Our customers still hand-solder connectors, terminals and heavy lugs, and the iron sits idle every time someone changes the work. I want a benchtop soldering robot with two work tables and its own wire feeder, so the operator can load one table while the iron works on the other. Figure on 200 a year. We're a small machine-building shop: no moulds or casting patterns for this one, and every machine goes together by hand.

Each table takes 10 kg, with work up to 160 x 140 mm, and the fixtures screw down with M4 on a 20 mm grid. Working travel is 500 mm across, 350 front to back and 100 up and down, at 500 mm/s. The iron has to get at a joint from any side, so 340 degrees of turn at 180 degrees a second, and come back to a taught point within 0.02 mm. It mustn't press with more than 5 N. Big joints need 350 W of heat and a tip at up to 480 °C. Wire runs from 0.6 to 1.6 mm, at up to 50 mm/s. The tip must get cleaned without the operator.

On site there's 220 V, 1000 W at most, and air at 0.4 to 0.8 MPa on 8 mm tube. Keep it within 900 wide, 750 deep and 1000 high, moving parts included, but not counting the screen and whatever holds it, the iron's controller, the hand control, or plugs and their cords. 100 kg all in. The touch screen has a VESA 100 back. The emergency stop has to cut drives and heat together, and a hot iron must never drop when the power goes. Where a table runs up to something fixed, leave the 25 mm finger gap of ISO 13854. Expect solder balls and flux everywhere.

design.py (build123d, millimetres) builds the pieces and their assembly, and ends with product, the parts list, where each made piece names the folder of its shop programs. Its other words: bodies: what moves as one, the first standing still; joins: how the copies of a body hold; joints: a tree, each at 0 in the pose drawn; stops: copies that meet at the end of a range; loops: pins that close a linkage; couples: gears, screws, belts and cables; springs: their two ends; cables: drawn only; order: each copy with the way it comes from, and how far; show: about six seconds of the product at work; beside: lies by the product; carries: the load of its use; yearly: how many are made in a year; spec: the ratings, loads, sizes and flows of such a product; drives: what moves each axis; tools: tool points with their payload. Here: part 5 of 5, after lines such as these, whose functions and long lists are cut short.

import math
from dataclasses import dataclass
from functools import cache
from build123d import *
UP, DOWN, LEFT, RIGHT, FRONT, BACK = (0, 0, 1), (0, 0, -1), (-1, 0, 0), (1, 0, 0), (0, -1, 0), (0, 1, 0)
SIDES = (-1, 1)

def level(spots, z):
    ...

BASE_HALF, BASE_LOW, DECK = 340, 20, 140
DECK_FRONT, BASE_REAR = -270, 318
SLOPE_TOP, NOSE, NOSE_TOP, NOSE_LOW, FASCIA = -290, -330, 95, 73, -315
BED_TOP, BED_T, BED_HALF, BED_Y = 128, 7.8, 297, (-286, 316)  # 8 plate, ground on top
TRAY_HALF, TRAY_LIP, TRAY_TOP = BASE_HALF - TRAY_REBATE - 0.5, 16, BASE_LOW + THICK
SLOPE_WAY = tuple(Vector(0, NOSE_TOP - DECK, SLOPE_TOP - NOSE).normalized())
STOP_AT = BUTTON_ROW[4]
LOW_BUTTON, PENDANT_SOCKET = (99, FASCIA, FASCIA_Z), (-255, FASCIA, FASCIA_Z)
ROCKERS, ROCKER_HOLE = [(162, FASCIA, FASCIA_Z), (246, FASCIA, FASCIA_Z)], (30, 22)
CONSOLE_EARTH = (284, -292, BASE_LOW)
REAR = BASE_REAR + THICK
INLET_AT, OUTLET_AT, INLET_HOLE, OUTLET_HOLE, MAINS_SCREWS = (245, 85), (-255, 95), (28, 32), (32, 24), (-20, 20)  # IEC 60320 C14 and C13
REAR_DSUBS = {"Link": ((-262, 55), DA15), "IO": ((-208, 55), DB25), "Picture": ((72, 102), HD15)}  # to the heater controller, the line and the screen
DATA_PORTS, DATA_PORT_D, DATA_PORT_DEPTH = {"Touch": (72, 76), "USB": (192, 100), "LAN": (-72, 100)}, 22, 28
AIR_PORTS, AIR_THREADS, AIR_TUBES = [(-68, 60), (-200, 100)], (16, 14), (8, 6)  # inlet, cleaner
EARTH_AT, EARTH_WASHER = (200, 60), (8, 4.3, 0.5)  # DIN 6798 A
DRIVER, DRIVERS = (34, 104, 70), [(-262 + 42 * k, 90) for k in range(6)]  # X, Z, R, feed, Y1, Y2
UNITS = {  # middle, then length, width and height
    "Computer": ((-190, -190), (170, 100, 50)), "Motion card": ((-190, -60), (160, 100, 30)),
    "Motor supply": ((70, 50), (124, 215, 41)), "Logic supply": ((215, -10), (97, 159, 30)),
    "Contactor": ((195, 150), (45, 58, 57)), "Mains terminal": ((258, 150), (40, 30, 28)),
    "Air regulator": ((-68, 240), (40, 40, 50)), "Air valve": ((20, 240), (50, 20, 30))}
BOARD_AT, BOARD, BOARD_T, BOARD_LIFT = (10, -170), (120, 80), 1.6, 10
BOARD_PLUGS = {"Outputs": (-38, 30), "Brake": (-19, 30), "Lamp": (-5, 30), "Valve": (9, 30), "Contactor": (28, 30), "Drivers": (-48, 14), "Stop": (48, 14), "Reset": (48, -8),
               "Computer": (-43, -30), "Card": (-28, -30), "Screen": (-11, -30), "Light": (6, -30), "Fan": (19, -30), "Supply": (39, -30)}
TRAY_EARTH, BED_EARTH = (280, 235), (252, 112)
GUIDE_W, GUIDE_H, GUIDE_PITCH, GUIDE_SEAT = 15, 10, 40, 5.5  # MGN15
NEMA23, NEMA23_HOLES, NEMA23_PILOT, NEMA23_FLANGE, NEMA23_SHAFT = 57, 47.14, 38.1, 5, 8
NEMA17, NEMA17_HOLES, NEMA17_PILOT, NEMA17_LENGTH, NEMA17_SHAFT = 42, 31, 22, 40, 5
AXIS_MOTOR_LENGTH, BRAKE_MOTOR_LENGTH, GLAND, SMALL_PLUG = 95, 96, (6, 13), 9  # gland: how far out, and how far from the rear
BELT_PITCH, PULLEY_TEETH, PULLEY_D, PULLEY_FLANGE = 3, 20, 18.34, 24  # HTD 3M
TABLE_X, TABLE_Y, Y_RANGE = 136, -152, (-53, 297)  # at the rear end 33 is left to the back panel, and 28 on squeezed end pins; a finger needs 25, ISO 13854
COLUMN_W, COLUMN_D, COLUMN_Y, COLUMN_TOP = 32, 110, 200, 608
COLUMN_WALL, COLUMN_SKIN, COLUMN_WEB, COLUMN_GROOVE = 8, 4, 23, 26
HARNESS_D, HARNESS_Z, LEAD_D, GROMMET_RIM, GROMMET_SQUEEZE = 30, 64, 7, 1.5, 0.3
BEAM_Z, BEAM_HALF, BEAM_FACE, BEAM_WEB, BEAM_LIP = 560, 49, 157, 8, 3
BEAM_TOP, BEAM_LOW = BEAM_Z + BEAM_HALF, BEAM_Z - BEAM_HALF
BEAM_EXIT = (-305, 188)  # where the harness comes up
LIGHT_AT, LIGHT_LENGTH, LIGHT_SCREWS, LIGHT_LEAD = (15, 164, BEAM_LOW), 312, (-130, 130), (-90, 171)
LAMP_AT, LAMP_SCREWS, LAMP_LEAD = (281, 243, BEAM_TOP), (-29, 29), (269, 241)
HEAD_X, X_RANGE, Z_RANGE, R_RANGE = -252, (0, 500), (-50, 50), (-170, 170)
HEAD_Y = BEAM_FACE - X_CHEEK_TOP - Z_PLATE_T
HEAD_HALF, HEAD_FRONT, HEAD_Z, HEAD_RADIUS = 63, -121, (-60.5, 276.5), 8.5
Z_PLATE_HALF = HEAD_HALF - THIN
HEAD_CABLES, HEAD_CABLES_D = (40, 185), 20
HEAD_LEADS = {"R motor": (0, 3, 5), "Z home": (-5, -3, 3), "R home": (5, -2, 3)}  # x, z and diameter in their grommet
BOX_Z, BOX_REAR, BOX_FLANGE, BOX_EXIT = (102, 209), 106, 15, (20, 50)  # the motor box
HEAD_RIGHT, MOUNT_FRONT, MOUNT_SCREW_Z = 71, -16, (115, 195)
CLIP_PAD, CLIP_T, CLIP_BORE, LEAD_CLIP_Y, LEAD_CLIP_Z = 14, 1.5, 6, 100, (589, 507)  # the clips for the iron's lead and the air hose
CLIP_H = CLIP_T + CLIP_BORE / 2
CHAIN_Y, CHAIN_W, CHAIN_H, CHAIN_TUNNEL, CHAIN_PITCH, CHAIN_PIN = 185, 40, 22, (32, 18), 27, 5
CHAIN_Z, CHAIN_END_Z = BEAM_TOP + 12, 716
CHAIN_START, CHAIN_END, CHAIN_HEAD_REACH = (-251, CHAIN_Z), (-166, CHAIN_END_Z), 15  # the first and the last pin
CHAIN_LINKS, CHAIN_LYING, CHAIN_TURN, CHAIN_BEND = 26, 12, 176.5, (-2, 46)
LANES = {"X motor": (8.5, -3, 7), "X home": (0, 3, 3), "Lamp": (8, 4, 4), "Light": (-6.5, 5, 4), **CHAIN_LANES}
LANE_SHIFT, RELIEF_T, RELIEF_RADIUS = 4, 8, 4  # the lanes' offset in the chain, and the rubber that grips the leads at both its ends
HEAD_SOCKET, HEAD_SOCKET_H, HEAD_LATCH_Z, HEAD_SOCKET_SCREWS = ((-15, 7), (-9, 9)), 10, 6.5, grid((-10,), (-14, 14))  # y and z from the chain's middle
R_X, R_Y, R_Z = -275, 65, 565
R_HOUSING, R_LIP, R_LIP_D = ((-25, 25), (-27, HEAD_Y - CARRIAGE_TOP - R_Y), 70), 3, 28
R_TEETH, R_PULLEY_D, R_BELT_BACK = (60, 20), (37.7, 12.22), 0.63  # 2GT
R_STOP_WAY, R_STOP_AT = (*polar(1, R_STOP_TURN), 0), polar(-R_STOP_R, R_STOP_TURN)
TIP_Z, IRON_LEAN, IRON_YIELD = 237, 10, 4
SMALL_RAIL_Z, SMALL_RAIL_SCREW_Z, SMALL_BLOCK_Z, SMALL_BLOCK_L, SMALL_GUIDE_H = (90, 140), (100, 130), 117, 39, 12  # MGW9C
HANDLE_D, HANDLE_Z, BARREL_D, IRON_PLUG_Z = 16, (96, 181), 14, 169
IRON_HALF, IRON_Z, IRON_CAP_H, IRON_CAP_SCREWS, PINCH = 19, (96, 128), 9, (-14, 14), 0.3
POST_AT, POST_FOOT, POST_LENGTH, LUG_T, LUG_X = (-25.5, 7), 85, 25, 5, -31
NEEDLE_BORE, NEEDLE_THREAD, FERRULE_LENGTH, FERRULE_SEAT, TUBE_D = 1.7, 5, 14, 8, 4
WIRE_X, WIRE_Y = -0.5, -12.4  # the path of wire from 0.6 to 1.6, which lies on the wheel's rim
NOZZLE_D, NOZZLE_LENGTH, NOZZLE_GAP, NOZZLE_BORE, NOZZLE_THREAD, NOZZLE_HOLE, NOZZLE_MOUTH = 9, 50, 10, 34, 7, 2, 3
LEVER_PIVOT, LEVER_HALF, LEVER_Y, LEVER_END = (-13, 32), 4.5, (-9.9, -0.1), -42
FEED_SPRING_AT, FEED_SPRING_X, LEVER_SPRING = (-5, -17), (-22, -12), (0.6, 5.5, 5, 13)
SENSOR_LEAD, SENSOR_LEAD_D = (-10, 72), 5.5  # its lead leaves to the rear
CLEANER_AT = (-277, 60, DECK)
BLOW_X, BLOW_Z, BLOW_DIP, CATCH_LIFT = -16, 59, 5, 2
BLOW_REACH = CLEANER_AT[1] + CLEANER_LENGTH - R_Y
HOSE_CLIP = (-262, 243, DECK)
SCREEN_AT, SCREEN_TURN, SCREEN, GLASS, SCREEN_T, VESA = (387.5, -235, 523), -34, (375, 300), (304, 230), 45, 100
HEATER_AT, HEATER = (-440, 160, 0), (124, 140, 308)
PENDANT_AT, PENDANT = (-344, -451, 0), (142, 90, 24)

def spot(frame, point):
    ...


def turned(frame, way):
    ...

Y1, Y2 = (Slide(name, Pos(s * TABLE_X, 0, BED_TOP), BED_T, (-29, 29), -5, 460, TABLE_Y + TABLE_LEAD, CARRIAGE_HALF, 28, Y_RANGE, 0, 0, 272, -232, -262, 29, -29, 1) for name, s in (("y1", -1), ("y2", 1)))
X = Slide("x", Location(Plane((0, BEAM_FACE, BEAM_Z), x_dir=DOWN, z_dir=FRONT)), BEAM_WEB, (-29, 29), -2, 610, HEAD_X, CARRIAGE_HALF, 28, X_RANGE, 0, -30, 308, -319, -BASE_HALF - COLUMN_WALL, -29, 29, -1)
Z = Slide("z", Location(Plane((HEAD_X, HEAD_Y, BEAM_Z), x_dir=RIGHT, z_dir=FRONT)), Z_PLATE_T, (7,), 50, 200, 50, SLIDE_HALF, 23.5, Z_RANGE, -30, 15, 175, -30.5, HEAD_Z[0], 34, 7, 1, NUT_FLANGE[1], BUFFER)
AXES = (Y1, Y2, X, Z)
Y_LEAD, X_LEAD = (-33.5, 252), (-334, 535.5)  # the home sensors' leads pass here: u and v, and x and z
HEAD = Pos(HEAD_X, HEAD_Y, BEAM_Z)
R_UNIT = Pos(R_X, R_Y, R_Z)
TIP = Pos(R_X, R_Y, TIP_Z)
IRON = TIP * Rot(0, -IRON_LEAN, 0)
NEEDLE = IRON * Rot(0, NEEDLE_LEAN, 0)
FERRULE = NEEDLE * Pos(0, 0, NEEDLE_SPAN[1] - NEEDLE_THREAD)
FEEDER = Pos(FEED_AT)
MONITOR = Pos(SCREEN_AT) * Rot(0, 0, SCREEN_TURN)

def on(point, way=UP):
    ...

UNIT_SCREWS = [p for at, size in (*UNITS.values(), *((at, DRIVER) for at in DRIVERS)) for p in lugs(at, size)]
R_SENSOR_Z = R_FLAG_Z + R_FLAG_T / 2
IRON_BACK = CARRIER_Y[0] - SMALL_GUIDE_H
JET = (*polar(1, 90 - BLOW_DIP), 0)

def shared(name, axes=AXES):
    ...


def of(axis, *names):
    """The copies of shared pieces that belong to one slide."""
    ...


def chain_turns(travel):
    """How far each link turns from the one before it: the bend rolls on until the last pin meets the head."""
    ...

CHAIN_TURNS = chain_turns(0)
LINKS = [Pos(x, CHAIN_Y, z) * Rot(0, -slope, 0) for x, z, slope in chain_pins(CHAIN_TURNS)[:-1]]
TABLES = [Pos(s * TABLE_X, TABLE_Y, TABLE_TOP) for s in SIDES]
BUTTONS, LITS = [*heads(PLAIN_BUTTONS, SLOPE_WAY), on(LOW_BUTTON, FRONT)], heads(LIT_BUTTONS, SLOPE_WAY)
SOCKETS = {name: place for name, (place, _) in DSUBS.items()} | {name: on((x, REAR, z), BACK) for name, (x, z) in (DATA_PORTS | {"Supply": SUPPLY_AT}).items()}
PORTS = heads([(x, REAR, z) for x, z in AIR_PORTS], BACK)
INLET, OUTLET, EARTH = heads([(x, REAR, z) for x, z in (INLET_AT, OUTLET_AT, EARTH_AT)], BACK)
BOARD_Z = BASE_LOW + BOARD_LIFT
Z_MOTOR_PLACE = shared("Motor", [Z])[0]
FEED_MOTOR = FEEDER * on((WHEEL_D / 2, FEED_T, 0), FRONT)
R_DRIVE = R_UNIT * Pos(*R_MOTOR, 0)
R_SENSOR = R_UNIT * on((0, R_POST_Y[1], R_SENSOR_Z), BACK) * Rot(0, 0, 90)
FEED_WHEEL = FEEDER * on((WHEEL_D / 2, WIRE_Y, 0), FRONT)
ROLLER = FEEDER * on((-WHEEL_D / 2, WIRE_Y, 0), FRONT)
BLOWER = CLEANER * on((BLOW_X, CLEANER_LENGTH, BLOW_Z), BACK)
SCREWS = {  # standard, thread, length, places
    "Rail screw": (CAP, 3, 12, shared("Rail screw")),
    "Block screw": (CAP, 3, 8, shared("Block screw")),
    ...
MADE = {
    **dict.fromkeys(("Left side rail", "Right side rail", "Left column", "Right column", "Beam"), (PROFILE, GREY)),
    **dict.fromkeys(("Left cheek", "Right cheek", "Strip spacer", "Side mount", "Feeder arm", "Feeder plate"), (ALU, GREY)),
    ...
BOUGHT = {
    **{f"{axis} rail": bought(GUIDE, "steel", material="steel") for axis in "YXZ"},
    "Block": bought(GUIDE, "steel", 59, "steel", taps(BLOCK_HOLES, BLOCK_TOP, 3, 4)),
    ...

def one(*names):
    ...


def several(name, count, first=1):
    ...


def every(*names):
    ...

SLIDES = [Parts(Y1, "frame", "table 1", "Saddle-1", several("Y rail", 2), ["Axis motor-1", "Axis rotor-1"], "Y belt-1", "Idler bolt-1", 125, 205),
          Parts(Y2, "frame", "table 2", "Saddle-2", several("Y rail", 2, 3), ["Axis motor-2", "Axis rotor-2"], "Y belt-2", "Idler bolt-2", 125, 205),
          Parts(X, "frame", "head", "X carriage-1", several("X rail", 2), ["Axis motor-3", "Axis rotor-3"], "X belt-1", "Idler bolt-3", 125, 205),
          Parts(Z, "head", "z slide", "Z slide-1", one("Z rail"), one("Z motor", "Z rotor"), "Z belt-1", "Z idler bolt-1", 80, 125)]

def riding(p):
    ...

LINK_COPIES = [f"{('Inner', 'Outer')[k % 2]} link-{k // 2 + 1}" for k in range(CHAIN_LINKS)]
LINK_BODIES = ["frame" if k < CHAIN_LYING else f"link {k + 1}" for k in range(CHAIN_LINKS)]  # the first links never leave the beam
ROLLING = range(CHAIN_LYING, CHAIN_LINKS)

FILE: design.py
BODIES = {
    "frame": [],
    "table 1": [*riding(SLIDES[0]), "Table-1", *several("Table screw", 4)],
    "table 2": [*riding(SLIDES[1]), "Table-2", *several("Table screw", 4, 5)],
    "head": [*riding(SLIDES[2]), *of(Z, "Rail screw", "Datum pin", "Motor screw", "Idler core", "Idler washer", "Idler nut", "Tension screw", "Buffer", "Home sensor", "Sensor screw"),
             *one("Z plate", "Z rail", "Z motor", "Z belt", "Head cover", "Head lid", "Head floor", "Motor box", "Side mount", "Feeder arm", "Feeder plate", "Feeder case", "Feed motor",
                  "Head grommet", "Box grommet", "Chain head", "Head socket", "Head plug", "Lever pivot", "Spring seat", "Lever spring", "Tube fitting", "Wire sensor", "Spool spindle"),
             "Strain relief-2", *several("Cable clip", 2, 2),
             *(copy for name in ("Head dowel", "Guide block", "Wire nozzle", "Spool cone") for copy in several(name, 2)),
             *every("Z idler bolt", "Z plate screw", "Cover screw", "Lid screw", "Box screw", "Mount screw", "Arm screw", "Chain head screw", "Head socket screw", "Feeder screw", "Feed motor screw", "Seat screw",
                    "Pressure screw", "Guide screw", "Nozzle screw", "Wire sensor screw", "Case screw", "Spindle screw", "Spindle end screw", "Cone screw")],
    "z slide": [*riding(SLIDES[3]), *one("R housing", "Outer spacer", "R stop pin", "R motor plate", "R motor", "R belt", "R sensor post"), *several("R outer ring", 2), *several("Housing dowel", 2),
                "Home sensor-5", *several("Sensor screw", 2, 9), *every("Housing screw", "R cap screw", "Post screw", "R motor screw")],
    "r shaft": [*one("R shaft", "Inner spacer", "Pulley collar", "R stop arm", "R pulley", "R flag", "R nut", "Shaft clamp", "Arc plate", "Iron carrier", "Iron rail", "Spring post", "Stop sleeve", "Iron spring"),
                *(copy for name in ("R inner ring", "Arc washer", "Arc nut", "Carrier dowel") for copy in several(name, 2)), *every("R pulley screw", "Clamp screw", "Arc screw", "Carrier screw", "Iron rail screw")],
    "iron": [*one("Iron block", "Iron holder", "Iron cap", "Iron handle", "Iron plug", "Iron barrel", "Iron sleeve", "Iron tip", "Needle ring", "Rod arm", "Needle rod", "Needle block", "Needle", "Tube ferrule"),
             *every("Iron holder screw", "Iron cap screw", "Ring screw", "Swing screw", "Rod screw", "Needle screw")],
    "r rotor": one("R rotor", "R pinion", "R pinion screw"),
    "feed wheel": one("Feed rotor", "Feed wheel", "Wheel screw"),
    "lever": one("Pressure lever", "Roller inner ring", "Roller washer", "Roller screw"),
    "roller": one("Pressure roller", "Roller outer ring"),
    **{f"{p.axis.name} rotor": [p.motor[1], *of(p.axis, "Pulley", "Pulley screw")] for p in SLIDES},
    **{f"{p.axis.name} idler": of(p.axis, "Idler") for p in SLIDES},
    **{LINK_BODIES[k]: [LINK_COPIES[k]] for k in ROLLING}}


def joint(name, kind, base, moves, at, axis, span=None, **more):
    return {"name": name, "type": kind, "on": base, "moves": moves, "at": list(at), "axis": list(axis), **({"range": list(span)} if span else {}), **more}


def slide_joints(p):
    a = p.axis
    wheels = [joint(f"{a.name} {wheel}", "hinge", p.base, f"{a.name} {wheel}", spot(a.frame, (a.belt_u, v, 8)), a.way(UP)) for wheel, v in (("rotor", a.motor_v), ("idler", a.idler_v))]
    return [joint(a.name, "slide", p.base, p.body, spot(a.rider(), (a.rails[0], 0, GUIDE_H)), a.way(BACK), a.travel), *wheels]


def slide_couples(p):
    name, (pulley, idler, holder) = p.axis.name, of(p.axis, "Pulley", "Idler", "Belt holder")
    # The holder is no wheel: it is clamped to one run of the belt, and the ratio is in degrees a mm
    return [{"follows": f"{name} rotor", "drive": name, "ratio": 360 / (BELT_PITCH * PULLEY_TEETH), "between": [pulley, holder], "belt": p.belt},
            {"follows": f"{name} idler", "drive": f"{name} rotor", "between": [idler, pulley], "belt": p.belt}]


LEVER_OPEN = 4.75

# ---- Order of assembly


def put(copies, way=UP, travel=60):
    return {"put": [copies] if isinstance(copies, str) else copies, "from": list(way), "travel": travel}


def group(name, steps, way=UP, travel=100):
    return [{"group": name, "steps": steps}, put(f"@{name}", way, travel)]


def drive(*copies):
    """Screws, by piece or by copy; each comes along its own axis."""
    ways = {}
    for copy in [c for name in copies for c in (every(name) if name in SCREWS else [name])]:
        name, _, number = copy.rpartition("-")
        _, _, length, places = SCREWS[name]
        ways.setdefault((name, turned(places[int(number) - 1], UP), length), []).append(copy)
    return [put(same, way, length + 20) for (_, way, length), same in ways.items()]


def slide_bed_steps(p):
    """The belt is laid slack over its wheels."""
    a = p.axis
    out, under = a.way(UP), a.way(DOWN)
    return [put(of(a, "Datum pin"), out, 30), put(p.rails, out), *drive(*of(a, "Rail screw")), put(of(a, "Block"), a.way(FRONT), 200),
            *group(f"{a.name} motor", [put(p.motor), put(of(a, "Pulley"), out), *drive(*of(a, "Pulley screw"))], under), *drive(*of(a, "Motor screw")),
            put(of(a, "Idler nut"), under, 30), put(of(a, "Idler washer"), out), put(of(a, "Idler", "Idler core"), out), *drive(p.bolt), {"put": [p.belt], "in_place": "wound"},
            put(of(a, "Buffer", "Axis buffer"), out), put(of(a, "Home sensor"), out), *drive(*of(a, "Sensor screw"))]


def carriage_steps(p):
    """As the carriage goes on, its holder slides edgewise over the teeth of the belt."""
    a = p.axis
    return [*group(f"{a.name} carriage", [put(of(a, "Belt holder")), put(of(a, "Belt grip"), a.way(DOWN)), *drive(*of(a, "Grip screw")), put(p.carriage, a.way(UP)),
                                          *drive(*of(a, "Holder screw")), put(of(a, "Home flag"), a.way((0, a.home, 0))), *drive(*of(a, "Flag screw"))], a.way(UP)),
            *drive(*of(a, "Block screw"))]


def tension(p):
    """The screw draws the belt to 110 N a run, and the idler's bolt is then tightened to 3 N m."""
    return drive(*of(p.axis, "Tension screw"))


INTO_SLOPE = tuple(-c for c in SLOPE_WAY)
IRON_UP, IRON_DOWN, SCREEN_FRONT = turned(IRON, UP), turned(IRON, DOWN), turned(MONITOR, FRONT)

CONSOLE_STEPS = [
    put("Console-1"), put(several("Button", 4) + several("Start button", 2), SLOPE_WAY), put(several("Start ring", 2), SLOPE_WAY), put("Button-5", FRONT),
    put([f"Button nut-{k}" for k in (1, 2, 3, 4, 6, 7)], INTO_SLOPE), put("Button nut-5", BACK),
    put("Stop collar-1", SLOPE_WAY), put("Stop mushroom-1", SLOPE_WAY), put("Stop contacts-1", INTO_SLOPE),
    put(one("Feed switch", "Mains switch"), FRONT), put(one("Feed rocker", "Mains rocker"), FRONT), put("Socket-1", BACK), put(several("Socket screw", 2), FRONT, 30),
    *drive("Earth stud-2"), put("Earth washer-2", UP, 20), put("Earth nut-2", UP, 20)]
REAR_STEPS = [
    put("Rear panel-1"), put(one("Link socket", "IO socket", "Picture socket"), FRONT), put(several("Socket screw", 6, 3), BACK, 30),
    put([*several("USB port", 2), *one("LAN port", "Supply socket")], BACK), put([*several("Port nut", 3), "Supply nut-1"], FRONT), put(one("Mains inlet", "Heater outlet"), BACK, 80), *drive("Mains screw", "Earth stud-1"),
    put("Earth washer-1", FRONT), put("Earth nut-1", FRONT), put(several("Mains nut", 4), FRONT), put("Fan-1", FRONT), *drive("Fan screw"), put(several("Fan nut", 4), FRONT),
    put(one("Air inlet", "Air outlet"), BACK), put(one("Air inlet nut", "Air outlet nut"), FRONT)]
CLINCH_NUTS = several("Clinch nut", len(UNIT_SCREWS))
TRAY_STEPS = [
    put("Tray-1"), put(several("Standoff", 4) + CLINCH_NUTS, DOWN), *drive("Earth stud-3"), put("Earth washer-3"), put("Earth nut-3"),
    put(several("Driver", 6) + one(*UNITS), UP, 100), *drive("Unit screw"), put("IO board-1"), *drive("Board screw")]
R_STEPS = [
    put("R housing-1"), put(several("Housing dowel", 2), BACK), put("R stop pin-1", DOWN), put(one("R outer ring", "R inner ring"), UP, 90), *group("r shaft", [put("R shaft-1"), put("R stop arm-1", R_STOP_WAY)], DOWN, 130),
    put("Inner spacer-1", UP, 120), put("Outer spacer-1", UP, 120), put(["R outer ring-2", "R inner ring-2"]), put("R motor plate-1"), *drive("R cap screw"),
    put("Pulley collar-1"), put("R pulley-1"), *drive("R pulley screw"), put("R flag-1"), put("R nut-1"),
    put(one("R motor", "R rotor"), DOWN, 80), *drive("R motor screw"), put("R pinion-1"), *drive("R pinion screw"), {"put": ["R belt-1"], "in_place": "wound"},
    *group("r sensor", [put("R sensor post-1"), put("Home sensor-5", BACK), *drive(*several("Sensor screw", 2, 9))], FRONT), *drive("Post screw")]
FEEDER_STEPS = [
    put("Feeder plate-1"), put(one("Feed motor", "Feed rotor"), BACK), *drive("Feed motor screw"), put("Feed wheel-1", FRONT), *drive("Wheel screw"),
    *group("lever", [put("Pressure lever-1"), put("Roller washer-1", FRONT), *group("roller", [put("Pressure roller-1"), put(one("Roller outer ring", "Roller inner ring"), BACK)], FRONT), *drive("Roller screw")], FRONT),
    put("Lever pivot-1", FRONT), put("Lever spring-1", LEFT), put("Spring seat-1", FRONT), *drive("Seat screw", "Pressure screw"),
    put(several("Guide block", 2), FRONT), *drive("Guide screw"), put("Wire nozzle-1", DOWN), put("Wire nozzle-2", UP, 200), *drive("Nozzle screw"), put("Tube fitting-1", DOWN),
    put("Wire sensor-1", FRONT), *drive("Wire sensor screw"), put("Feeder case-1", FRONT), *drive("Case screw"),
    put("Spool spindle-1", FRONT), *drive("Spindle screw"), put("Spool cone-1", FRONT, 90), put("Spool cone-2", FRONT), *drive("Cone screw", "Spindle end screw"),
    put("Feeder arm-1", BACK), *drive("Feeder screw"), put("Side mount-1", LEFT), *drive("Arm screw"), put("Strain relief-2", RIGHT, 30), put("Head socket-1", LEFT, 30), *drive("Head socket screw")]
IRON_STEPS = [
    put("Iron carrier-1"), put("Iron rail-1", FRONT), *drive("Iron rail screw"), put("Iron block-1", IRON_DOWN, 80), put("Stop sleeve-1", FRONT), put("Iron holder-1", FRONT), *drive("Iron holder screw"),
    put("Iron spring-1", IRON_UP, 100), put("Spring post-1", IRON_UP, 120), *group("arc plate", [put("Arc plate-1"), put(several("Carrier dowel", 2), FRONT)], FRONT), *drive("Carrier screw"),
    put("Shaft clamp-1", FRONT), *drive("Arc screw"), put(several("Arc washer", 2), BACK), put(several("Arc nut", 2), BACK),
    put("Iron handle-1", FRONT), put("Iron plug-1", IRON_UP, 20), put("Iron barrel-1", IRON_DOWN), put("Iron cap-1", FRONT), *drive("Iron cap screw"),
    *group("ring", [put("Needle ring-1"), put("Rod arm-1", IRON_UP), *drive("Swing screw")], IRON_DOWN), *drive("Ring screw"), put("Iron sleeve-1", IRON_DOWN), put("Iron tip-1", IRON_DOWN),
    *group("needle", [put("Needle block-1"), put("Needle rod-1", IRON_UP), put("Needle-1", turned(NEEDLE, DOWN), 80), *drive("Needle screw")], IRON_DOWN, 140), *drive("Rod screw"),
    put("Tube ferrule-1", turned(NEEDLE, UP), 20)]
CLEANER_STEPS = [
    put("Cleaner plate-1"), put("Cleaner base-1"), *drive("Catch screw"),
    *group("hood", [put("Cleaner hood-1"), put("Blow nozzle-1", BACK, 150), put("Blow nut-1", FRONT, 150)]), *drive("Hood screw")]
CATCH_STEPS = [
    {"group": "catch box", "steps": [put("Catch tray-1"), put(several("Catch side", 2), UP, 80)]}, {"put": ["@catch box"], "path": [[0, 0, CATCH_LIFT], [0, -140, 0]]}]

ORDER = [
    put("Left side rail-1"), put("Right side rail-1", RIGHT), put("Base grommet-1", RIGHT, 80), *group("bed", [put("Bed-1"), put(several("Bed dowel", 4))]), *drive("Bed screw", "Bed earth screw"), put(several("Lead grommet", 2), DOWN, 20),
    put(several("Foot", 4), DOWN), put(several("Slot nut", 2), BACK, 260),
    put(one("Left cheek", "Right cheek"), FRONT), *drive("Cheek screw"),
    put(several("Deck bearer", 4)), put(["Middle deck-1", *several("Side deck", 2)]), *drive("Deck screw"),
    *(step for p in SLIDES[:2] for step in slide_bed_steps(p) + carriage_steps(p) + tension(p)),
    put(several("End block", 4)), *drive("End block screw"), put(several("Y strip", 2)), *drive("Strip screw"),
    put(["End plate-1", "End plate-3"], FRONT, 80), put(["End plate-2", "End plate-4"], BACK), *drive("End plate screw"), put(several("Table", 2)), *drive("Table screw"),
    *group("console", CONSOLE_STEPS, FRONT), *drive("Console screw", "Console foot screw"),
    *group("tray", TRAY_STEPS, DOWN, 120), *drive("Tray screw"), *group("rear panel", REAR_STEPS, BACK), *drive("Rear screw"),
    put(several("Column dowel", 2), LEFT), put(several("Column dowel", 2, 3), RIGHT), put("Left column-1", LEFT), *drive(*several("Column bolt", 4)), put("Harness grommet-1", RIGHT),
    *group("beam", [put("Beam-1"), put(several("Beam dowel", 2), LEFT), put(several("Beam dowel", 2, 3), RIGHT), put("Harness grommet-2"), put("Lead grommet-3", BACK, 20), put("Lamp grommet-1", DOWN, 30),
                    put("Lamp grommet-2", UP, 30), *slide_bed_steps(SLIDES[2]), *carriage_steps(SLIDES[2]), put("Light bar-1", DOWN), *drive("Light screw")], RIGHT),
    *drive(*several("Beam bolt", 4)), put("Right column-1", RIGHT), *drive(*several("Column bolt", 4, 5), *several("Beam bolt", 4, 5)), *tension(SLIDES[2]), put(several("Column cap", 2)), *drive("Cap screw"),
    put("Cable clip-1"), put("Back panel-1", BACK, 120), *drive("Panel screw"),
    put(several("Strip spacer", 2), FRONT), put("X strip-1", FRONT), *drive("X strip screw"),
    *group("cleaner", CLEANER_STEPS), *drive("Cleaner screw"), *CATCH_STEPS,
    put(several("Head dowel", 2), FRONT), *group("z plate", [put("Z plate-1"), put("Head grommet-1", FRONT), *slide_bed_steps(SLIDES[3])], FRONT), *drive("Z plate screw"), *carriage_steps(SLIDES[3]), *tension(SLIDES[3]),
    *group("r unit", R_STEPS, FRONT), *drive("Housing screw"),
    put("Head lid-1"), put("Head floor-1", DOWN, 100), *drive("Lid screw"),
    *group("feeder", FEEDER_STEPS, RIGHT), *drive("Mount screw"), put("Head cover-1", FRONT, 150), *drive("Cover screw"), put(several("Cable clip", 2, 2), RIGHT, 20),
    {"group": "iron mount", "steps": IRON_STEPS}, {"put": ["@iron mount"], "path": [[0, 0, -22], [0, -200, 0]]}, *drive("Clamp screw"),
    # The chain comes snapped together, and is laid in as one
    {"put": ["Chain foot-1", *LINK_COPIES, "Chain head-1"], "in_place": "threaded"}, *drive("Chain foot screw", "Chain head screw"), put("Strain relief-1", LEFT, 15),
    put("Head plug-1", LEFT, 20), put("Motor box-1", BACK, 120), *drive("Box screw"), put("Box grommet-1", DOWN, 20), put("Lamp body-1"), *drive("Lamp screw", "Lamp hinge screw"), put("Lamp lens-1"),
    put("Beam cover-1", BACK), *drive("Beam cover screw"),
    put("Arm bracket-1", RIGHT), *drive("Bracket screw"), *group("lower arm", [put("Lower arm-1"), put("Arm cover-1", DOWN), put("Arm cap-1")]), put("Upper arm-1"),
    *group("screen", [put("Screen case-1"), put("Screen gasket-1", SCREEN_FRONT), put("Screen glass-1", SCREEN_FRONT), put("Screen head-1", turned(MONITOR, BACK)), *drive("Screen screw")]),
    *group("heater controller", [put("Heater case-1"), put("Heater front-1", FRONT), put([*several("Heater key", 3), *one("Heater display", "Heater switch")], FRONT)], LEFT),
    *group("pendant", [put("Pendant case-1"), put("Pendant keys-1")]), put("Plug-1", FRONT), put(several("Thumb screw", 2), FRONT),
    put(one("Link plug", "Picture plug", "Touch plug", "Supply plug", "Heater plug"), BACK), put(several("Thumb screw", 4, 3), BACK)]

# ---- Cables
# Rail       Source                                         Feeds
# 220 V 6 A  inlet with 10 A fuse, red rocker, terminal     logic supply; through the contactor, motor supply and heater outlet
# 48 V 8 A   motor supply, 400 W                            six drivers of 5.6 A, each by a pair of its own
# 24 V 6.5 A logic supply, 150 W; self-resetting fuses      computer 1.1 A (2 A fuse), screen 0.9 A (1.5), card 0.3 A (0.75), light, fan and lamp 0.4 A (0.75), stop circuit 0.5 A (0.75)
# Earth      inlet, stud in the rear panel, terminal        both supplies, heater outlet, console, tray and bed; the tip through its lead
# Driver 1   X motor and encoder, 4 A                       4 x 0.75 + 6 x 0.14 mm2, through left column and beam
# Driver 2   Z motor, 3 A                                   4 x 0.75 mm2, through column, beam and drag chain to the head's socket
# Driver 3   R motor, 1.5 A                                 4 x 0.34 mm2, the same way, then a loop for the Z stroke
# Driver 4   feed motor, 1.5 A                              4 x 0.34 mm2, the same way, and out under the motor box
# Driver 5   Y1 motor and encoder, 4 A; driver 6, Y2        4 x 0.75 + 6 x 0.14 mm2
# Head       socket and plug in the motor box               three motors, brake and three sensors; rubber grips the leads at both ends of the chain
# IO board   Z brake, lamp, air valve and contactor coil    a MOSFET and a suppressor each, switched by the card; no two of its plugs are alike
# Stop       one NC contact, then the reset button on the   RUN feeds the drivers' enable, contactor coil, brake and air valve: all go off at once, and stay off until reset;
#            fascia, bridged by the contactor: RUN          the other NC contact and the contactor's mirror contact tell the card, which does not start on a welded contactor
# RUN        a two-way suppressor to ground, and a diode    the suppressor takes the coils' current when the stop opens; the diode keeps their kick off the enables and the card
# Ready      the six drivers' ready contacts in series      open on an alarm or without 48 V: a second MOSFET then drops the Z brake, and the card halts all axes
# Card       step and direction to the drivers              inputs: five home sensors, wire sensor, six buttons, green rocker, stop, ready; pendant DE-9, heater link DA-15, I/O DB-25
# Computer   Ethernet to the card                           rear panel, touch USB, a second USB, LAN; the screen's 24 V has a GX12 socket of its own
# Iron       heater controller, 350 W, and thermocouple     one screened lead through the drag chain, with a loop for Z and R, to the plug on the handle
# Air        8 mm inlet, regulator, valve, outlet           6 mm hose, clipped to the deck behind the table's stroke, to the cleaner's lance
# Cores, ring lugs and the plugs inside are left off
CORD, WIRE, AIR = "black rubber", "grey plastic", "#2f6fd0 plastic"
MAINS_LEVEL, BOARD_LEVEL, CARD_LEVEL, BUTTON_LEVEL = 113, 105, 98, 84


def station(body, point, way):
    return [body, [round(c, 2) + 0 for c in point], [round(c, 3) + 0 for c in way.normalized()]]


def laid(d, points, body="frame"):
    """Straight runs, with the corners rounded to 3.4 diameters."""
    p = [Vector(q) for q in points]
    through = [station(body, p[0], p[1] - p[0])]
    for before, corner, after in zip(p, p[1:], p[2:]):
        a, b = (corner - before).normalized(), (after - corner).normalized()
        half = math.radians(a.get_angle(b)) / 2
        if half > 0.01:
            reach, inward = 3.4 * d * math.tan(half), (b - a).normalized() * 3.4 * d * (1 / math.cos(half) - 1)
            through += [station(body, corner - a * reach, a), *[station(body, corner + inward, a + b)] * (half > 0.4), station(body, corner + b * reach, b)]
    through.append(station(body, p[-1], p[-1] - p[-2]))
    return [s for s, last in zip(through, [None, *through]) if not last or math.dist(s[1], last[1]) > 0.5]


def hung(points, body="frame", first=None, last=None):
    """A free curve through the points."""
    p = [Vector(q) for q in points]
    runs = [(b - a).normalized() for a, b in zip(p, p[1:])]
    ways = [Vector(first or runs[0]), *(a + b for a, b in zip(runs, runs[1:])), Vector(last or runs[-1])]
    return [station(body, q, way) for q, way in zip(p, ways)]


def cable(d, finish, *lengths):
    return {"d": d, "finish": finish, "through": [s for length in lengths for s in length]}


def wire(d, finish, *points):
    return cable(d, finish, laid(d, points))


def terminal(name, dx, side, out, rise=None):
    """From the strip of a unit or driver straight out, and up to a level."""
    (x, y), (_, width, height) = UNITS[name] if name in UNITS else (DRIVERS[name], DRIVER)
    x, y, z = x + dx, y + side * (width / 2 - 3), TRAY_TOP + height - 10
    return [(x, y, z), (x, y + side * out, z), *[(x, y + side * out, rise)] * bool(rise)]


def header(name, rise=BOARD_LEVEL):
    x, y = (a + b for a, b in zip(BOARD_AT, BOARD_PLUGS[name]))
    return [(x, y, BOARD_Z + BOARD_T), (x, y, rise)]


def socket(name, out):
    """From inside, into the back of a rear socket."""
    return rear_of(SOCKETS[name], DATA_PORT_DEPTH if name in DATA_PORTS else 12, 0, out)[::-1]


def gland(place, length, out):
    return [spot(place, (0, -NEMA23 / 2 - GLAND[0] - reach, GLAND[1] - length)) for reach in (out, 0)]


def sensor_lead(place, side, out):
    return [spot(place, (-4.5, side * (3 + reach), 12)) for reach in (out, 0)]


RISER_X = -BASE_HALF - (COLUMN_WALL + COLUMN_W - COLUMN_SKIN) / 2


def harness(name, x):
    """From x in the base through the left side rail and up the column."""
    dy, inside, _ = LANES[name]
    y, riser = COLUMN_Y + dy, RISER_X + inside
    return [(x, y, HARNESS_Z + inside), (riser, y, HARNESS_Z + inside), (riser, y, BEAM_Z - inside)]


def in_chain(name):
    dy, inside, _ = LANES[name]
    return [station(body, spot(link, (CHAIN_PITCH / 2, dy, -inside - LANE_SHIFT)), Vector(turned(link, RIGHT))) for body, link in list(zip(LINK_BODIES, LINKS))[CHAIN_LYING - 1:]]


def window(name, *xs):
    """In line with the chain's end."""
    dy, inside, _ = LANES[name]
    return [(x, CHAIN_Y + dy, CHAIN_END_Z + inside + LANE_SHIFT) for x in xs]


def to_head(name, finish, start, x, onward, *rest):
    """Two leads: from the tray through column, beam and chain to the head's socket, and from its plug onward by way of x."""
    dy, inside, d = LANES[name]
    rise, z, wall = BEAM_EXIT[0] + inside + 2, CHAIN_Z - inside - LANE_SHIFT, HEAD_X + Z_PLATE_HALF
    way = [*start, (rise, COLUMN_Y + dy, BEAM_Z - inside), (rise, CHAIN_Y + dy, z), (CHAIN_START[0], CHAIN_Y + dy, z)]
    return [cable(d, finish, laid(d, way), in_chain(name), laid(d, window(name, HEAD_X + HEAD_RIGHT, wall), "head")),
            cable(d, finish, laid(d, [*window(name, wall - 2 * HEAD_SOCKET_H, x), *onward], "head"), *rest)]


def from_driver(k, name):
    start = terminal(k, -7, 1, 8)
    return start + harness(name, start[0][0])


def from_card(k, name):
    start, x = terminal("Motion card", -74 + 4 * k, 1, 14 + 4 * k), -291 + 3.3 * k
    return [*start, (x, *start[1][1:]), *harness(name, x)]


def from_board(name, x):
    y, turn = COLUMN_Y + LANES[name][0], header(name)[0][0]
    return [*header(name), (turn - 25, y - 60, BOARD_LEVEL), (turn - 60, y, BOARD_LEVEL), (x + 20, y, BOARD_LEVEL), *harness(name, x)]


def to_card(k, start):
    """From a switch of the console to the front strip of the motion card; a button's lead has two cores."""
    end, y = terminal("Motion card", 8 + 4.5 * k, -1, 12, BUTTON_LEVEL), -254 + 3.3 * k
    return wire(3, WIRE, *start, (start[-1][0], y, BUTTON_LEVEL), (end[0][0], y, BUTTON_LEVEL), *end[::-1])


def rear_of(place, depth, dx=0, out=12):
    return [spot(place, (dx, 0, -depth - reach)) for reach in (0, out)]


def through_z_plate(name, y):
    dx, dz, _ = HEAD_LEADS[name]
    x, z = HEAD_X + HEAD_CABLES[0] + dx, BEAM_Z + HEAD_CABLES[1] + dz
    return [(x, HEAD_Y + 25, z), (x, y, z)]


STOP_PLACE, BOX_MOUTH, LEAD_X = on(STOP_AT, SLOPE_WAY), spot(HEAD, (*BOX_EXIT, BOX_Z[0])), HEAD_X + HEAD_HALF + CLIP_H
SWITCHES = sorted([*(rear_of(place, 34) for place in LITS + BUTTONS[:4]), rear_of(STOP_PLACE, 42, -7), *(rear_of(on(ROCKERS[0], FRONT), 22, dx, 40) for dx in (-6, 6))])
R_PLUG, LOOP_Z = spot(R_DRIVE, (0, -NEMA17 / 2 - 5, R_HOUSING[2] - NEMA17_LENGTH + 10)), 768
FEED_PLUG = spot(FEED_MOTOR, (-8, NEMA17 / 2 + 5, 5 - NEMA17_LENGTH))
R_HOME = spot(R_SENSOR, (0, 0, 12))[:2] + (R_Z + R_SENSOR_Z + 6.5,)
PENDANT_CORD = [(-260, -381, 31), (-280, -397, 9), (-322, -396, 2.3), (-422, -382, 2.3), (-505, -362, 2.3), (-572, -280, 2.3), (-562, -198, 2.3), (-522, -186, 2.3), (-484, -214, 2.3), (-431, -289, 2.3),
                (-392, -311, 2.3), (-366, -276, 2.3), (-407, -229, 4), (-456, -253, 7), (-477, -328, 7), (-470, -421, 4), (-449, -482, 2.3), (-400, -532, 4), (-354, -524, 9)]
SCREEN_PORT = [spot(MONITOR, (x, 28, 18 - SCREEN[1] / 2)) for x in (20, 50, 35)]


def under_box(dx, dy, z):
    x, y = BOX_MOUTH[0] + dx, BOX_MOUTH[1] + dy
    return [(x, y, BOX_MOUTH[2] + 22), (x, y, z)]


def to_screen(k, name, d, *loop):
    x, _, z = spot(SOCKETS[name], (0, 0, 0))
    return cable(d, CORD, hung([(x, REAR + 47, z), (x + 12, REAR + 76, z), (x + 50, REAR + 90, z - 5), (320, 372 + 12 * k, z + 20), (395 + 10 * k, 290, 170 + 10 * k), *loop, SCREEN_PORT[k]], first=BACK, last=UP))


CABLES = [
    # Mains
    wire(6, CORD, *rear_of(INLET, 50, 4, 22), (286, 200, 62), (286, -215, 62), (253, -250, 46), (253, FASCIA + 22, 46)),
    wire(6, CORD, (239, FASCIA + 22, 46), (239, -250, 46), (277, -205, 54), (277, 60, 60), *terminal("Mains terminal", 10, -1, 24)[::-1]),
    wire(3, "#7fb539 plastic", *rear_of(INLET, 50, -8, 14), (EARTH_AT[0], REAR - 64, EARTH_AT[1]), (EARTH_AT[0], REAR - 12, EARTH_AT[1])),
    wire(3, "#7fb539 plastic", (EARTH_AT[0] + 3.5, BASE_REAR - 2, EARTH_AT[1]), (218, BASE_REAR - 5, 55), (230, 290, 40), *terminal("Mains terminal", 12, 1, 30)[::-1]),
    wire(3, "#7fb539 plastic", *level([CONSOLE_EARTH[:2]], 32), *level([CONSOLE_EARTH[:2], (284, -255)], 44), (284, -225, 28), (284, 60, 28), (258, 92, 28), *terminal("Mains terminal", 0, -1, 20)[::-1]),
    wire(3, "#7fb539 plastic", (*TRAY_EARTH, 32), (*TRAY_EARTH, 50), (258, 208, 50), *terminal("Mains terminal", 0, 1, 22)[::-1]),
    wire(3, "#7fb539 plastic", (*BED_EARTH, BED_TOP - BED_T - 2.2), *terminal("Mains terminal", -6, -1, 26)[::-1]),
    wire(5, CORD, terminal("Mains terminal", -12, -1, 0)[0], terminal("Logic supply", 31, 1, 0)[0]),
    wire(5, CORD, *terminal("Mains terminal", -12, 1, 36), *terminal("Contactor", 10, 1, 22)[::-1]),
    wire(5, CORD, *terminal("Contactor", -12, 1, 22), *terminal("Motor supply", 50, 1, 26)[::-1]),
    wire(5, CORD, *terminal("Contactor", 10, -1, 21, MAINS_LEVEL), (OUTLET_AT[0], 103, MAINS_LEVEL), (OUTLET_AT[0], 235, MAINS_LEVEL), *rear_of(OUTLET, 24, 0, 20)[::-1]),
    wire(6, CORD, spot(OUTLET, (0, 0, 44)), spot(OUTLET, (0, 0, 80)), (HEATER_AT[0], REAR + 80, OUTLET_AT[1]), (HEATER_AT[0], HEATER_AT[1] + HEATER[1], OUTLET_AT[1])),
    # 48 V, and step and direction
    *(wire(4, "#b02020 plastic", *terminal("Motor supply", -54 + 6 * (5 - k), 1, 16 + 4.2 * (5 - k)), *terminal(k, 8, 1, 24 + 4.2 * (5 - k))[::-1]) for k in range(6)),
    *(wire(4, WIRE, *terminal("Motion card", dx, 1, 13), *terminal(k, 0, -1, 13)[::-1]) for k, dx in enumerate((-54, -32, 14, 40, 56, 72))),
    # Motors and brake
    wire(7, CORD, *from_driver(0, "X motor"), (-300, COLUMN_Y + 8.5, BEAM_Z + 3), (-220, 240, BEAM_Z), *gland(shared("Motor", [X])[0], AXIS_MOTOR_LENGTH, 0)[1:]),
    wire(7, CORD, *terminal(4, -7, 1, 14), *gland(shared("Motor", [Y1])[0], AXIS_MOTOR_LENGTH, 18)),
    wire(7, CORD, *terminal(5, -7, 1, 66), *gland(shared("Motor", [Y2])[0], AXIS_MOTOR_LENGTH, 32)),
    *to_head("Z motor", CORD, from_driver(1, "Z motor"), -236, [(-240, 190, 675), *gland(Z_MOTOR_PLACE, BRAKE_MOTOR_LENGTH, 25)]),
    *to_head("Brake", CORD, from_board("Brake", -128), -222, [(-238, 200, 724), (Z_MOTOR_PLACE.position.X + NEMA23 / 2, 200, 724)]),
    *to_head("R motor", CORD, from_driver(2, "R motor"), -230, [(-230, 178, 754), *through_z_plate("R motor", 88), (-212, 88, LOOP_Z)], hung([(*R_PLUG[:2], LOOP_Z), R_PLUG], "z slide")),
    *to_head("Feed motor", CORD, from_driver(3, "Feed motor"), -229, [*under_box(3, 2, 644), (-170, 146, 652), (FEED_PLUG[0] - 22, *FEED_PLUG[1:]), FEED_PLUG]),
    # The drivers' enable and ready contacts
    wire(3, WIRE, *header("Drivers", 91), (-42, -10, 91), *terminal(5, 10, -1, 20)[::-1]),
    *(wire(3, WIRE, *terminal(k, 10, -1, 14), *terminal(k + 1, -10, -1, 14)[::-1]) for k in range(5)),
    # Sensors
    wire(3, WIRE, *from_card(3, "X home"), (X_LEAD[0], COLUMN_Y, BEAM_Z - 3), (X_LEAD[0], 176, X_LEAD[1]), *sensor_lead(shared("Home sensor", [X])[0], -1, 11)),
    *(wire(3, WIRE, *terminal("Motion card", dx, 1, 12, CARD_LEVEL), (x, 226, CARD_LEVEL), (x, Y_LEAD[1], CARD_LEVEL), *sensor_lead(place, 1, 11))
      for dx, x, place in zip((-16, -11), (s * TABLE_X + Y_LEAD[0] for s in SIDES), shared("Home sensor", (Y1, Y2)))),
    *to_head("Z home", WIRE, from_card(0, "Z home"), -222, [(-222, 150, 712), (-217, 150, 742), *through_z_plate("Z home", HEAD_Y - 12), *sensor_lead(shared("Home sensor", [Z])[0], 1, 20)]),
    *to_head("R home", WIRE, from_card(1, "R home"), -226, [(-226, 156, 712), (-207, 150, 743), *through_z_plate("R home", 80), (-207, 80, LOOP_Z)], hung([(*R_HOME[:2], LOOP_Z), R_HOME], "z slide")),
    *to_head("Wire sensor", WIRE, from_card(2, "Wire sensor"), -236, [*under_box(-2, -5, 648), (-178, 138, 655), (-150, 130, 690), *(spot(FEEDER, (SENSOR_LEAD[0], out, SENSOR_LEAD[1])) for out in (35, 0))]),
    # 24 V
    wire(5, "#b02020 plastic", *terminal("Logic supply", -35, -1, 22, BOARD_LEVEL), *header("Supply")[::-1]),
    wire(4, "#b02020 plastic", *header("Computer"), *terminal("Computer", -20, 1, 15, BOARD_LEVEL)[::-1]),
    wire(4, "#b02020 plastic", *header("Card", CARD_LEVEL), *terminal("Motion card", 62, -1, 15, CARD_LEVEL)[::-1]),
    wire(4, WIRE, *header("Outputs", 91), *terminal("Motion card", 53, -1, 15, 91)[::-1]),
    wire(4, "#b02020 plastic", *header("Screen", 84), (72, 200, 84), *socket("Supply", 26)),
    wire(3, CORD, *header("Fan"), (36, 230, BOARD_LEVEL), (36, BASE_REAR - 25, BOARD_LEVEL)),
    wire(3, CORD, *header("Valve", 91), *terminal("Air valve", 16, -1, 12, 91)[::-1]),
    wire(4, CORD, *header("Contactor"), *terminal("Contactor", -10, -1, 15, BOARD_LEVEL)[::-1]),
    wire(3, "#e0b020 plastic", *rear_of(STOP_PLACE, 42, 7, 22), (234, -200, 78), *header("Stop", 78)[::-1]),
    wire(3, "#e0b020 plastic", *rear_of(BUTTONS[4], 34, 0, 24), (LOW_BUTTON[0], -235, 70), *header("Reset", 70)[::-1]),
    wire(4, CORD, *from_board("Lamp", -180), (-240, COLUMN_Y + 8, BEAM_Z - 4), (-120, 222, BEAM_Z + 14), (*LAMP_LEAD, BEAM_Z + 14), (*LAMP_LEAD, BEAM_TOP)),
    wire(4, CORD, *from_board("Light", -200), (-280, COLUMN_Y - 6.5, BEAM_Z - 5), (*LIGHT_LEAD, BEAM_Z - 5), (*LIGHT_LEAD, BEAM_LOW)),
    # Console, computer and sockets
    *(to_card(k, start) for k, start in enumerate(SWITCHES)),
    wire(4, WIRE, *terminal("Motion card", -65, -1, 15, BUTTON_LEVEL), (PENDANT_SOCKET[0], -256, BUTTON_LEVEL), *rear_of(SOCKETS["Pendant"], 12, 0, 40)[::-1]),
    wire(4, AIR, *terminal("Computer", 72, 1, 8), *terminal("Motion card", 72, -1, 8)[::-1]),
    wire(5, CORD, *terminal("Computer", -40, 1, 20, CARD_LEVEL), (-20, -40, CARD_LEVEL), (72, 120, CARD_LEVEL), *socket("Picture", 30)),
    wire(4, CORD, *terminal("Computer", 0, 1, 20, 91), (-10, -55, 91), (80, 120, 91), *socket("Touch", 30)),

    wire(4, CORD, *terminal("Computer", 15, 1, 20, CARD_LEVEL), (10, -60, CARD_LEVEL), (192, 200, CARD_LEVEL), *socket("USB", 30)),
    wire(4, AIR, *terminal("Computer", 30, 1, 20, MAINS_LEVEL - 4), (-72, 60, MAINS_LEVEL - 4), (-72, 215, MAINS_LEVEL - 4), *socket("LAN", 30)),
    *(wire(4, WIRE, *terminal("Motion card", dx, 1, 15, z), *((REAR_DSUBS[name][0][0], y, z) for y in (150, 225)), *socket(name, 30)) for name, dx, z in (("Link", -22, CARD_LEVEL), ("IO", -4, BOARD_LEVEL))),
    wire(5, CORD, *(spot(SOCKETS["Link"], (0, 0, out)) for out in (47, 70)), *((HEATER_AT[0], y, REAR_DSUBS["Link"][0][1]) for y in (REAR + 70, HEATER_AT[1] + HEATER[1]))),
    cable(4.5, "#ded8c8 plastic", hung([spot(SOCKETS["Pendant"], (0, 0, 47)), *PENDANT_CORD, (PENDANT_AT[0], PENDANT_AT[1] - PENDANT[1] / 2, 11)], first=FRONT, last=BACK)),
    to_screen(0, "Picture", 5, (425, 236, 238), (470, 192, 244), (498, 145, 228), (499, 104, 234), (511, 76, 233), (523, 48, 241), (520, 32, 280), (490, -50, 330), (440, -150, 345), (422, -192, 358)),
    to_screen(1, "Touch", 4, (420, 228, 258), (468, 200, 268), (512, 148, 238), (518, 88, 231), (531, 58, 235), (542, 32, 254), (544, 8, 287), (505, -90, 340), (462, -160, 340), (446, -182, 356)),
    to_screen(2, "Supply", 4, (432, 240, 250), (480, 200, 256), (506, 146, 232), (508, 102, 226), (500, 76, 244), (502, 62, 272), (512, 20, 300), (498, -70, 335), (451, -155, 342), (434, -187, 357)),
    # Air
    wire(AIR_TUBES[0], AIR, spot(PORTS[0], (0, 0, -12)), (AIR_PORTS[0][0], 280, AIR_PORTS[0][1]), terminal("Air regulator", 0, 1, 0)[0]),
    wire(6, AIR, *terminal("Air regulator", 0, -1, 24), *terminal("Air valve", -14, -1, 34)[::-1]),
    wire(6, AIR, *terminal("Air valve", 0, 1, 24, 90), (-90, 232, 90), (AIR_PORTS[1][0], 232, AIR_PORTS[1][1]), spot(PORTS[1], (0, 0, -12))),
    wire(6, CORD, spot(PORTS[1], (0, 0, 2)), (AIR_PORTS[1][0], 360, AIR_PORTS[1][1]), (-208, 360, DECK + CLIP_H),
         *((x, HOSE_CLIP[1], DECK + z) for x, z in ((-208, CLIP_H), (-314, CLIP_H), (-314, 101), (-246, 101), (-246, BLOW_Z), (CLEANER_AT[0] + BLOW_X, BLOW_Z))), spot(BLOWER, (0, 0, 12))),
    # The iron's lead
    cable(5, CORD, hung([(HEATER_AT[0] + 20, HEATER_AT[1] + HEATER[1], 250), (-420, 322, 260), (-419, 322, 296), (-417, 262, 328), (-412, 220, 385), (-417, 215, 461), (-406, 215, 540), (-388, 213, 600), (-366, 210, 627),
                         (-335, 204, 633), (-300, 197, 624), *((x, CHAIN_Y + LANES["Iron"][0], CHAIN_Z - LANES["Iron"][1] - LANE_SHIFT) for x in (-278, -265, CHAIN_START[0]))], first=BACK, last=RIGHT),
          in_chain("Iron"), laid(5, [*window("Iron", HEAD_X + HEAD_RIGHT, -235), *under_box(-3, 3, 642), (LEAD_X, 134, 642), (LEAD_X, LEAD_CLIP_Y, 620), (LEAD_X, LEAD_CLIP_Y, LEAD_CLIP_Z[1] - CLIP_PAD / 2)], "head"),
          hung([(-179, 100, 470), (-184, 100, 453), (-199, 100, 446), (-218, 98, 453), (-246, 92, 473), (-284, 84, 480), (-306, 70, 462), spot(IRON, (0, 0, HANDLE_Z[1] + 6))], "iron", DOWN, turned(IRON, DOWN))),
    # The PTFE guide tube is changed with the wire: its bore is 0.2 over the wire's size, and countersunk where it stands on the bottom of the nozzle's bore
    cable(TUBE_D, "white plastic", hung([*(spot(FEEDER, (WIRE_X, WIRE_Y, -NOZZLE_GAP - NOZZLE_LENGTH + z)) for z in (NOZZLE_BORE, -15, -22)), (-106, 80, 530), (-105, 75, 479)], "head", DOWN),
          hung([(-157, 40, 408), (-198, 25, 405), (-240, 8, 412), (-268, 6, 425), (-274, 19, 443), (-255, 33, 450), (-221, 45, 435), (-190, 55, 403), (-175, 62, 368), *(spot(FERRULE, (0, 0, z)) for z in (FERRULE_LENGTH + 4, FERRULE_LENGTH, FERRULE_SEAT))],
               "iron", (-3, -1, -1), turned(NEEDLE, DOWN)))]

WORK = [({"x": 139, "y1": 217, "z": 20}, 0.9), ({"z": -46}, 0.5), ({"feed": 180}, 0.3), ({"z": -20, "r": 90, "x": 180, "y1": 260}, 0.6), ({"z": -46, "feed": 360}, 0.5), ({"z": 30}, 0.3),
        ({"x": 380, "y1": 0, "y2": 217, "r": -90}, 1.1), ({"z": -46}, 0.4), ({"x": 425, "feed": 720}, 0.6), ({"z": 0}, 0.3), ({"x": 0, "y2": 0, "r": 0}, 1.2), ({"z": -46}, 0.4), ({"z": 0}, 0.4)]
FREE_LINKS = (CHAIN_LYING, CHAIN_LINKS - 4)


def rolled(moves):
    show, pose = [], {}
    for move, seconds in moves:
        if "x" in move:
            steps = math.ceil(abs(move["x"] - pose.get("x", 0)) / 12)
            for step in range(1, steps + 1):
                now = {name: round(pose.get(name, 0) + (goal - pose.get(name, 0)) * step / steps, 2) for name, goal in move.items()}
                turns = chain_turns(now["x"])
                links = {LINK_BODIES[k]: round(turns[k] - CHAIN_TURNS[k], 3) for k in ROLLING if k not in FREE_LINKS}
                show.append({"move": now | links, "seconds": round(seconds / steps, 3), "steady": True})
        else:
            show.append({"move": move, "seconds": seconds})
        pose |= move
    return show


product = {
    "name": "Twin-table benchtop soldering robot",
    "yearly": 200,
    "pieces": {**{name: {"folder": name.lower().replace(" ", "_"), "material": material, "finish": finish} for name, (material, finish) in MADE.items()}, **BOUGHT},
    "bodies": BODIES,
    "joins": [*([dowel, seat, "press"] for dowel, seat in (
        ("Column dowel-1", "Left side rail-1"), ("Column dowel-2", "Left side rail-1"), ("Column dowel-3", "Right side rail-1"), ("Column dowel-4", "Right side rail-1"),
        *((pin, plate) for axis, plate in zip(AXES, one("Bed", "Bed", "Beam", "Z plate")) for pin in of(axis, "Datum pin")),
        *((dowel, seat) for name, count, seat in (("Bed dowel", 4, "Bed-1"), ("Beam dowel", 4, "Beam-1"), ("Head dowel", 2, "X carriage-1"), ("Housing dowel", 2, "R housing-1"), ("Carrier dowel", 2, "Arc plate-1")) for dowel in several(name, count)),
        ("Strain relief-1", "Chain foot-1"), ("Strain relief-2", "Side mount-1"),
        ("R stop arm-1", "R shaft-1"), ("R stop pin-1", "R housing-1"), ("Roller outer ring-1", "Pressure roller-1"),
        ("Base grommet-1", "Left side rail-1"), ("Harness grommet-1", "Left column-1"), ("Harness grommet-2", "Beam-1"), ("Head grommet-1", "Z plate-1"), ("Box grommet-1", "Motor box-1"),
        *zip(several("Lead grommet", 3) + several("Lamp grommet", 2), ["Bed-1"] * 2 + ["Beam-1"] * 3))),
        ["Heater plug-1", "Heater outlet-1", "press"],  # the springs of its contacts hold it
        ["Touch plug-1", "USB port-1", "press"],  # the springs in the port hold it
        ["Head plug-1", "Head socket-1", "snap"],
        *([clip, seat, "glue"] for clip, seat in zip(several("Cable clip", 3), one("Side deck", "Head cover", "Head cover"))),
        *([copy, "Tray-1", "press"] for copy in several("Standoff", 4) + CLINCH_NUTS),  # clinched
        ["Catch tray-1", "Cleaner base-1", "rests"],
        *([side, "Catch tray-1", "weld"] for side in several("Catch side", 2)),  # TIG, along the outer corners
        *([switch, "Console-1", "snap"] for switch in one("Feed switch", "Mains switch"))],
    "joints": [*(j for p in SLIDES for j in slide_joints(p)),
               joint("r", "hinge", "z slide", "r shaft", spot(R_UNIT, (0, 0, R_HOUSING[2] / 2)), UP, R_RANGE),
               joint("r rotor", "hinge", "z slide", "r rotor", spot(R_DRIVE, (0, 0, R_HOUSING[2])), UP),
               joint("yield", "slide", "r shaft", "iron", spot(IRON, (0, IRON_BACK + 5, SMALL_BLOCK_Z)), IRON_UP, (0, IRON_YIELD)),
               joint("feed", "hinge", "head", "feed wheel", spot(FEED_WHEEL, (0, 0, 0)), FRONT),
               joint("lever", "hinge", "head", "lever", spot(FEEDER, (LEVER_PIVOT[0], sum(LEVER_Y) / 2, LEVER_PIVOT[1])), BACK, (0, LEVER_OPEN)),
               joint("roller", "hinge", "lever", "roller", spot(ROLLER, (0, 0, 0)), FRONT),
               *(joint(LINK_BODIES[k], "hinge", LINK_BODIES[k - 1], LINK_BODIES[k], spot(LINKS[k], (0, 0, 0)), FRONT, [round(a - CHAIN_TURNS[k], 2) for a in CHAIN_BEND], limp=True) for k in ROLLING)],
    "loops": [{"between": [LINK_BODIES[-1], "head"], "at": [CHAIN_END[0], CHAIN_Y, CHAIN_END_Z], "axis": list(FRONT)}],
    "stops": [{"joint": "yield", "at": 0, "between": one("Iron holder", "Stop sleeve")}, {"joint": "yield", "at": IRON_YIELD, "between": one("Iron block", "Iron carrier")},
              {"joint": "lever", "at": 0, "between": one("Pressure roller", "Feed wheel")}, {"joint": "lever", "at": LEVER_OPEN, "between": one("Pressure lever", "Spring seat")}],
    "couples": [*(c for p in SLIDES for c in slide_couples(p)),
                {"follows": "r rotor", "drive": "r", "ratio": R_TEETH[0] / R_TEETH[1], "between": one("R pinion", "R pulley"), "belt": "R belt-1"},
                {"follows": "roller", "drive": "feed", "between": one("Pressure roller", "Feed wheel"), "friction": True}],  # at work the wire runs between them
    "springs": [{"copy": "Iron spring-1", "from": ["iron", spot(IRON, (*POST_AT, IRON_Z[0] + LUG_T))], "to": ["r shaft", spot(IRON, (*POST_AT, POST_FOOT + POST_LENGTH))]},
                {"copy": "Lever spring-1", "from": ["head", spot(FEEDER, (FEED_SPRING_X[0], *FEED_SPRING_AT))], "to": ["lever", spot(FEEDER, (FEED_SPRING_X[1], *FEED_SPRING_AT))]}],
    "drives": [*({"joint": p.axis.name, "by": p.motor, "rated": p.rated, "peak": p.peak, "speed": 500, "brake": p.axis is Z} for p in SLIDES),
               {"joint": "r", "by": one("R motor", "R rotor"), "rated": 1.0, "peak": 1.3, "speed": 180},
               {"joint": "feed", "by": one("Feed motor", "Feed rotor"), "rated": 0.35, "peak": 0.45, "speed": 360}],
    "tools": [*({"on": f"Table-{k + 1}", "at": spot(table, (0, 0, 0)), "payload_kg": 10} for k, table in enumerate(TABLES)),
              {"on": "Iron tip-1", "at": spot(TIP, (0, 0, 0)), "payload_kg": 0.5}],
    "cables": CABLES,
    "order": ORDER,
    "beside": [*one("Heater case", "Heater front", "Heater display", "Heater switch", "Pendant case", "Pendant keys"), *several("Heater key", 3)],
    "carries": [{"on": [table], "newtons": 100} for table in several("Table", 2)],
    "show": rolled(WORK),
    "spec": {"grams": 100000, "volts": 220, "watts": 1000, "hot": {"Iron tip-1": 480}, "mates": [["Screen head-1", "VESA 100"]],
             "flows": [{"of": "air", "bar": 3, "in": spot(BLOWER, (0, 0, 15)), "out": spot(BLOWER, (1.5 * JET[0], 1.5 * JET[1], -BLOW_REACH)), "bore": 1.2}]}}
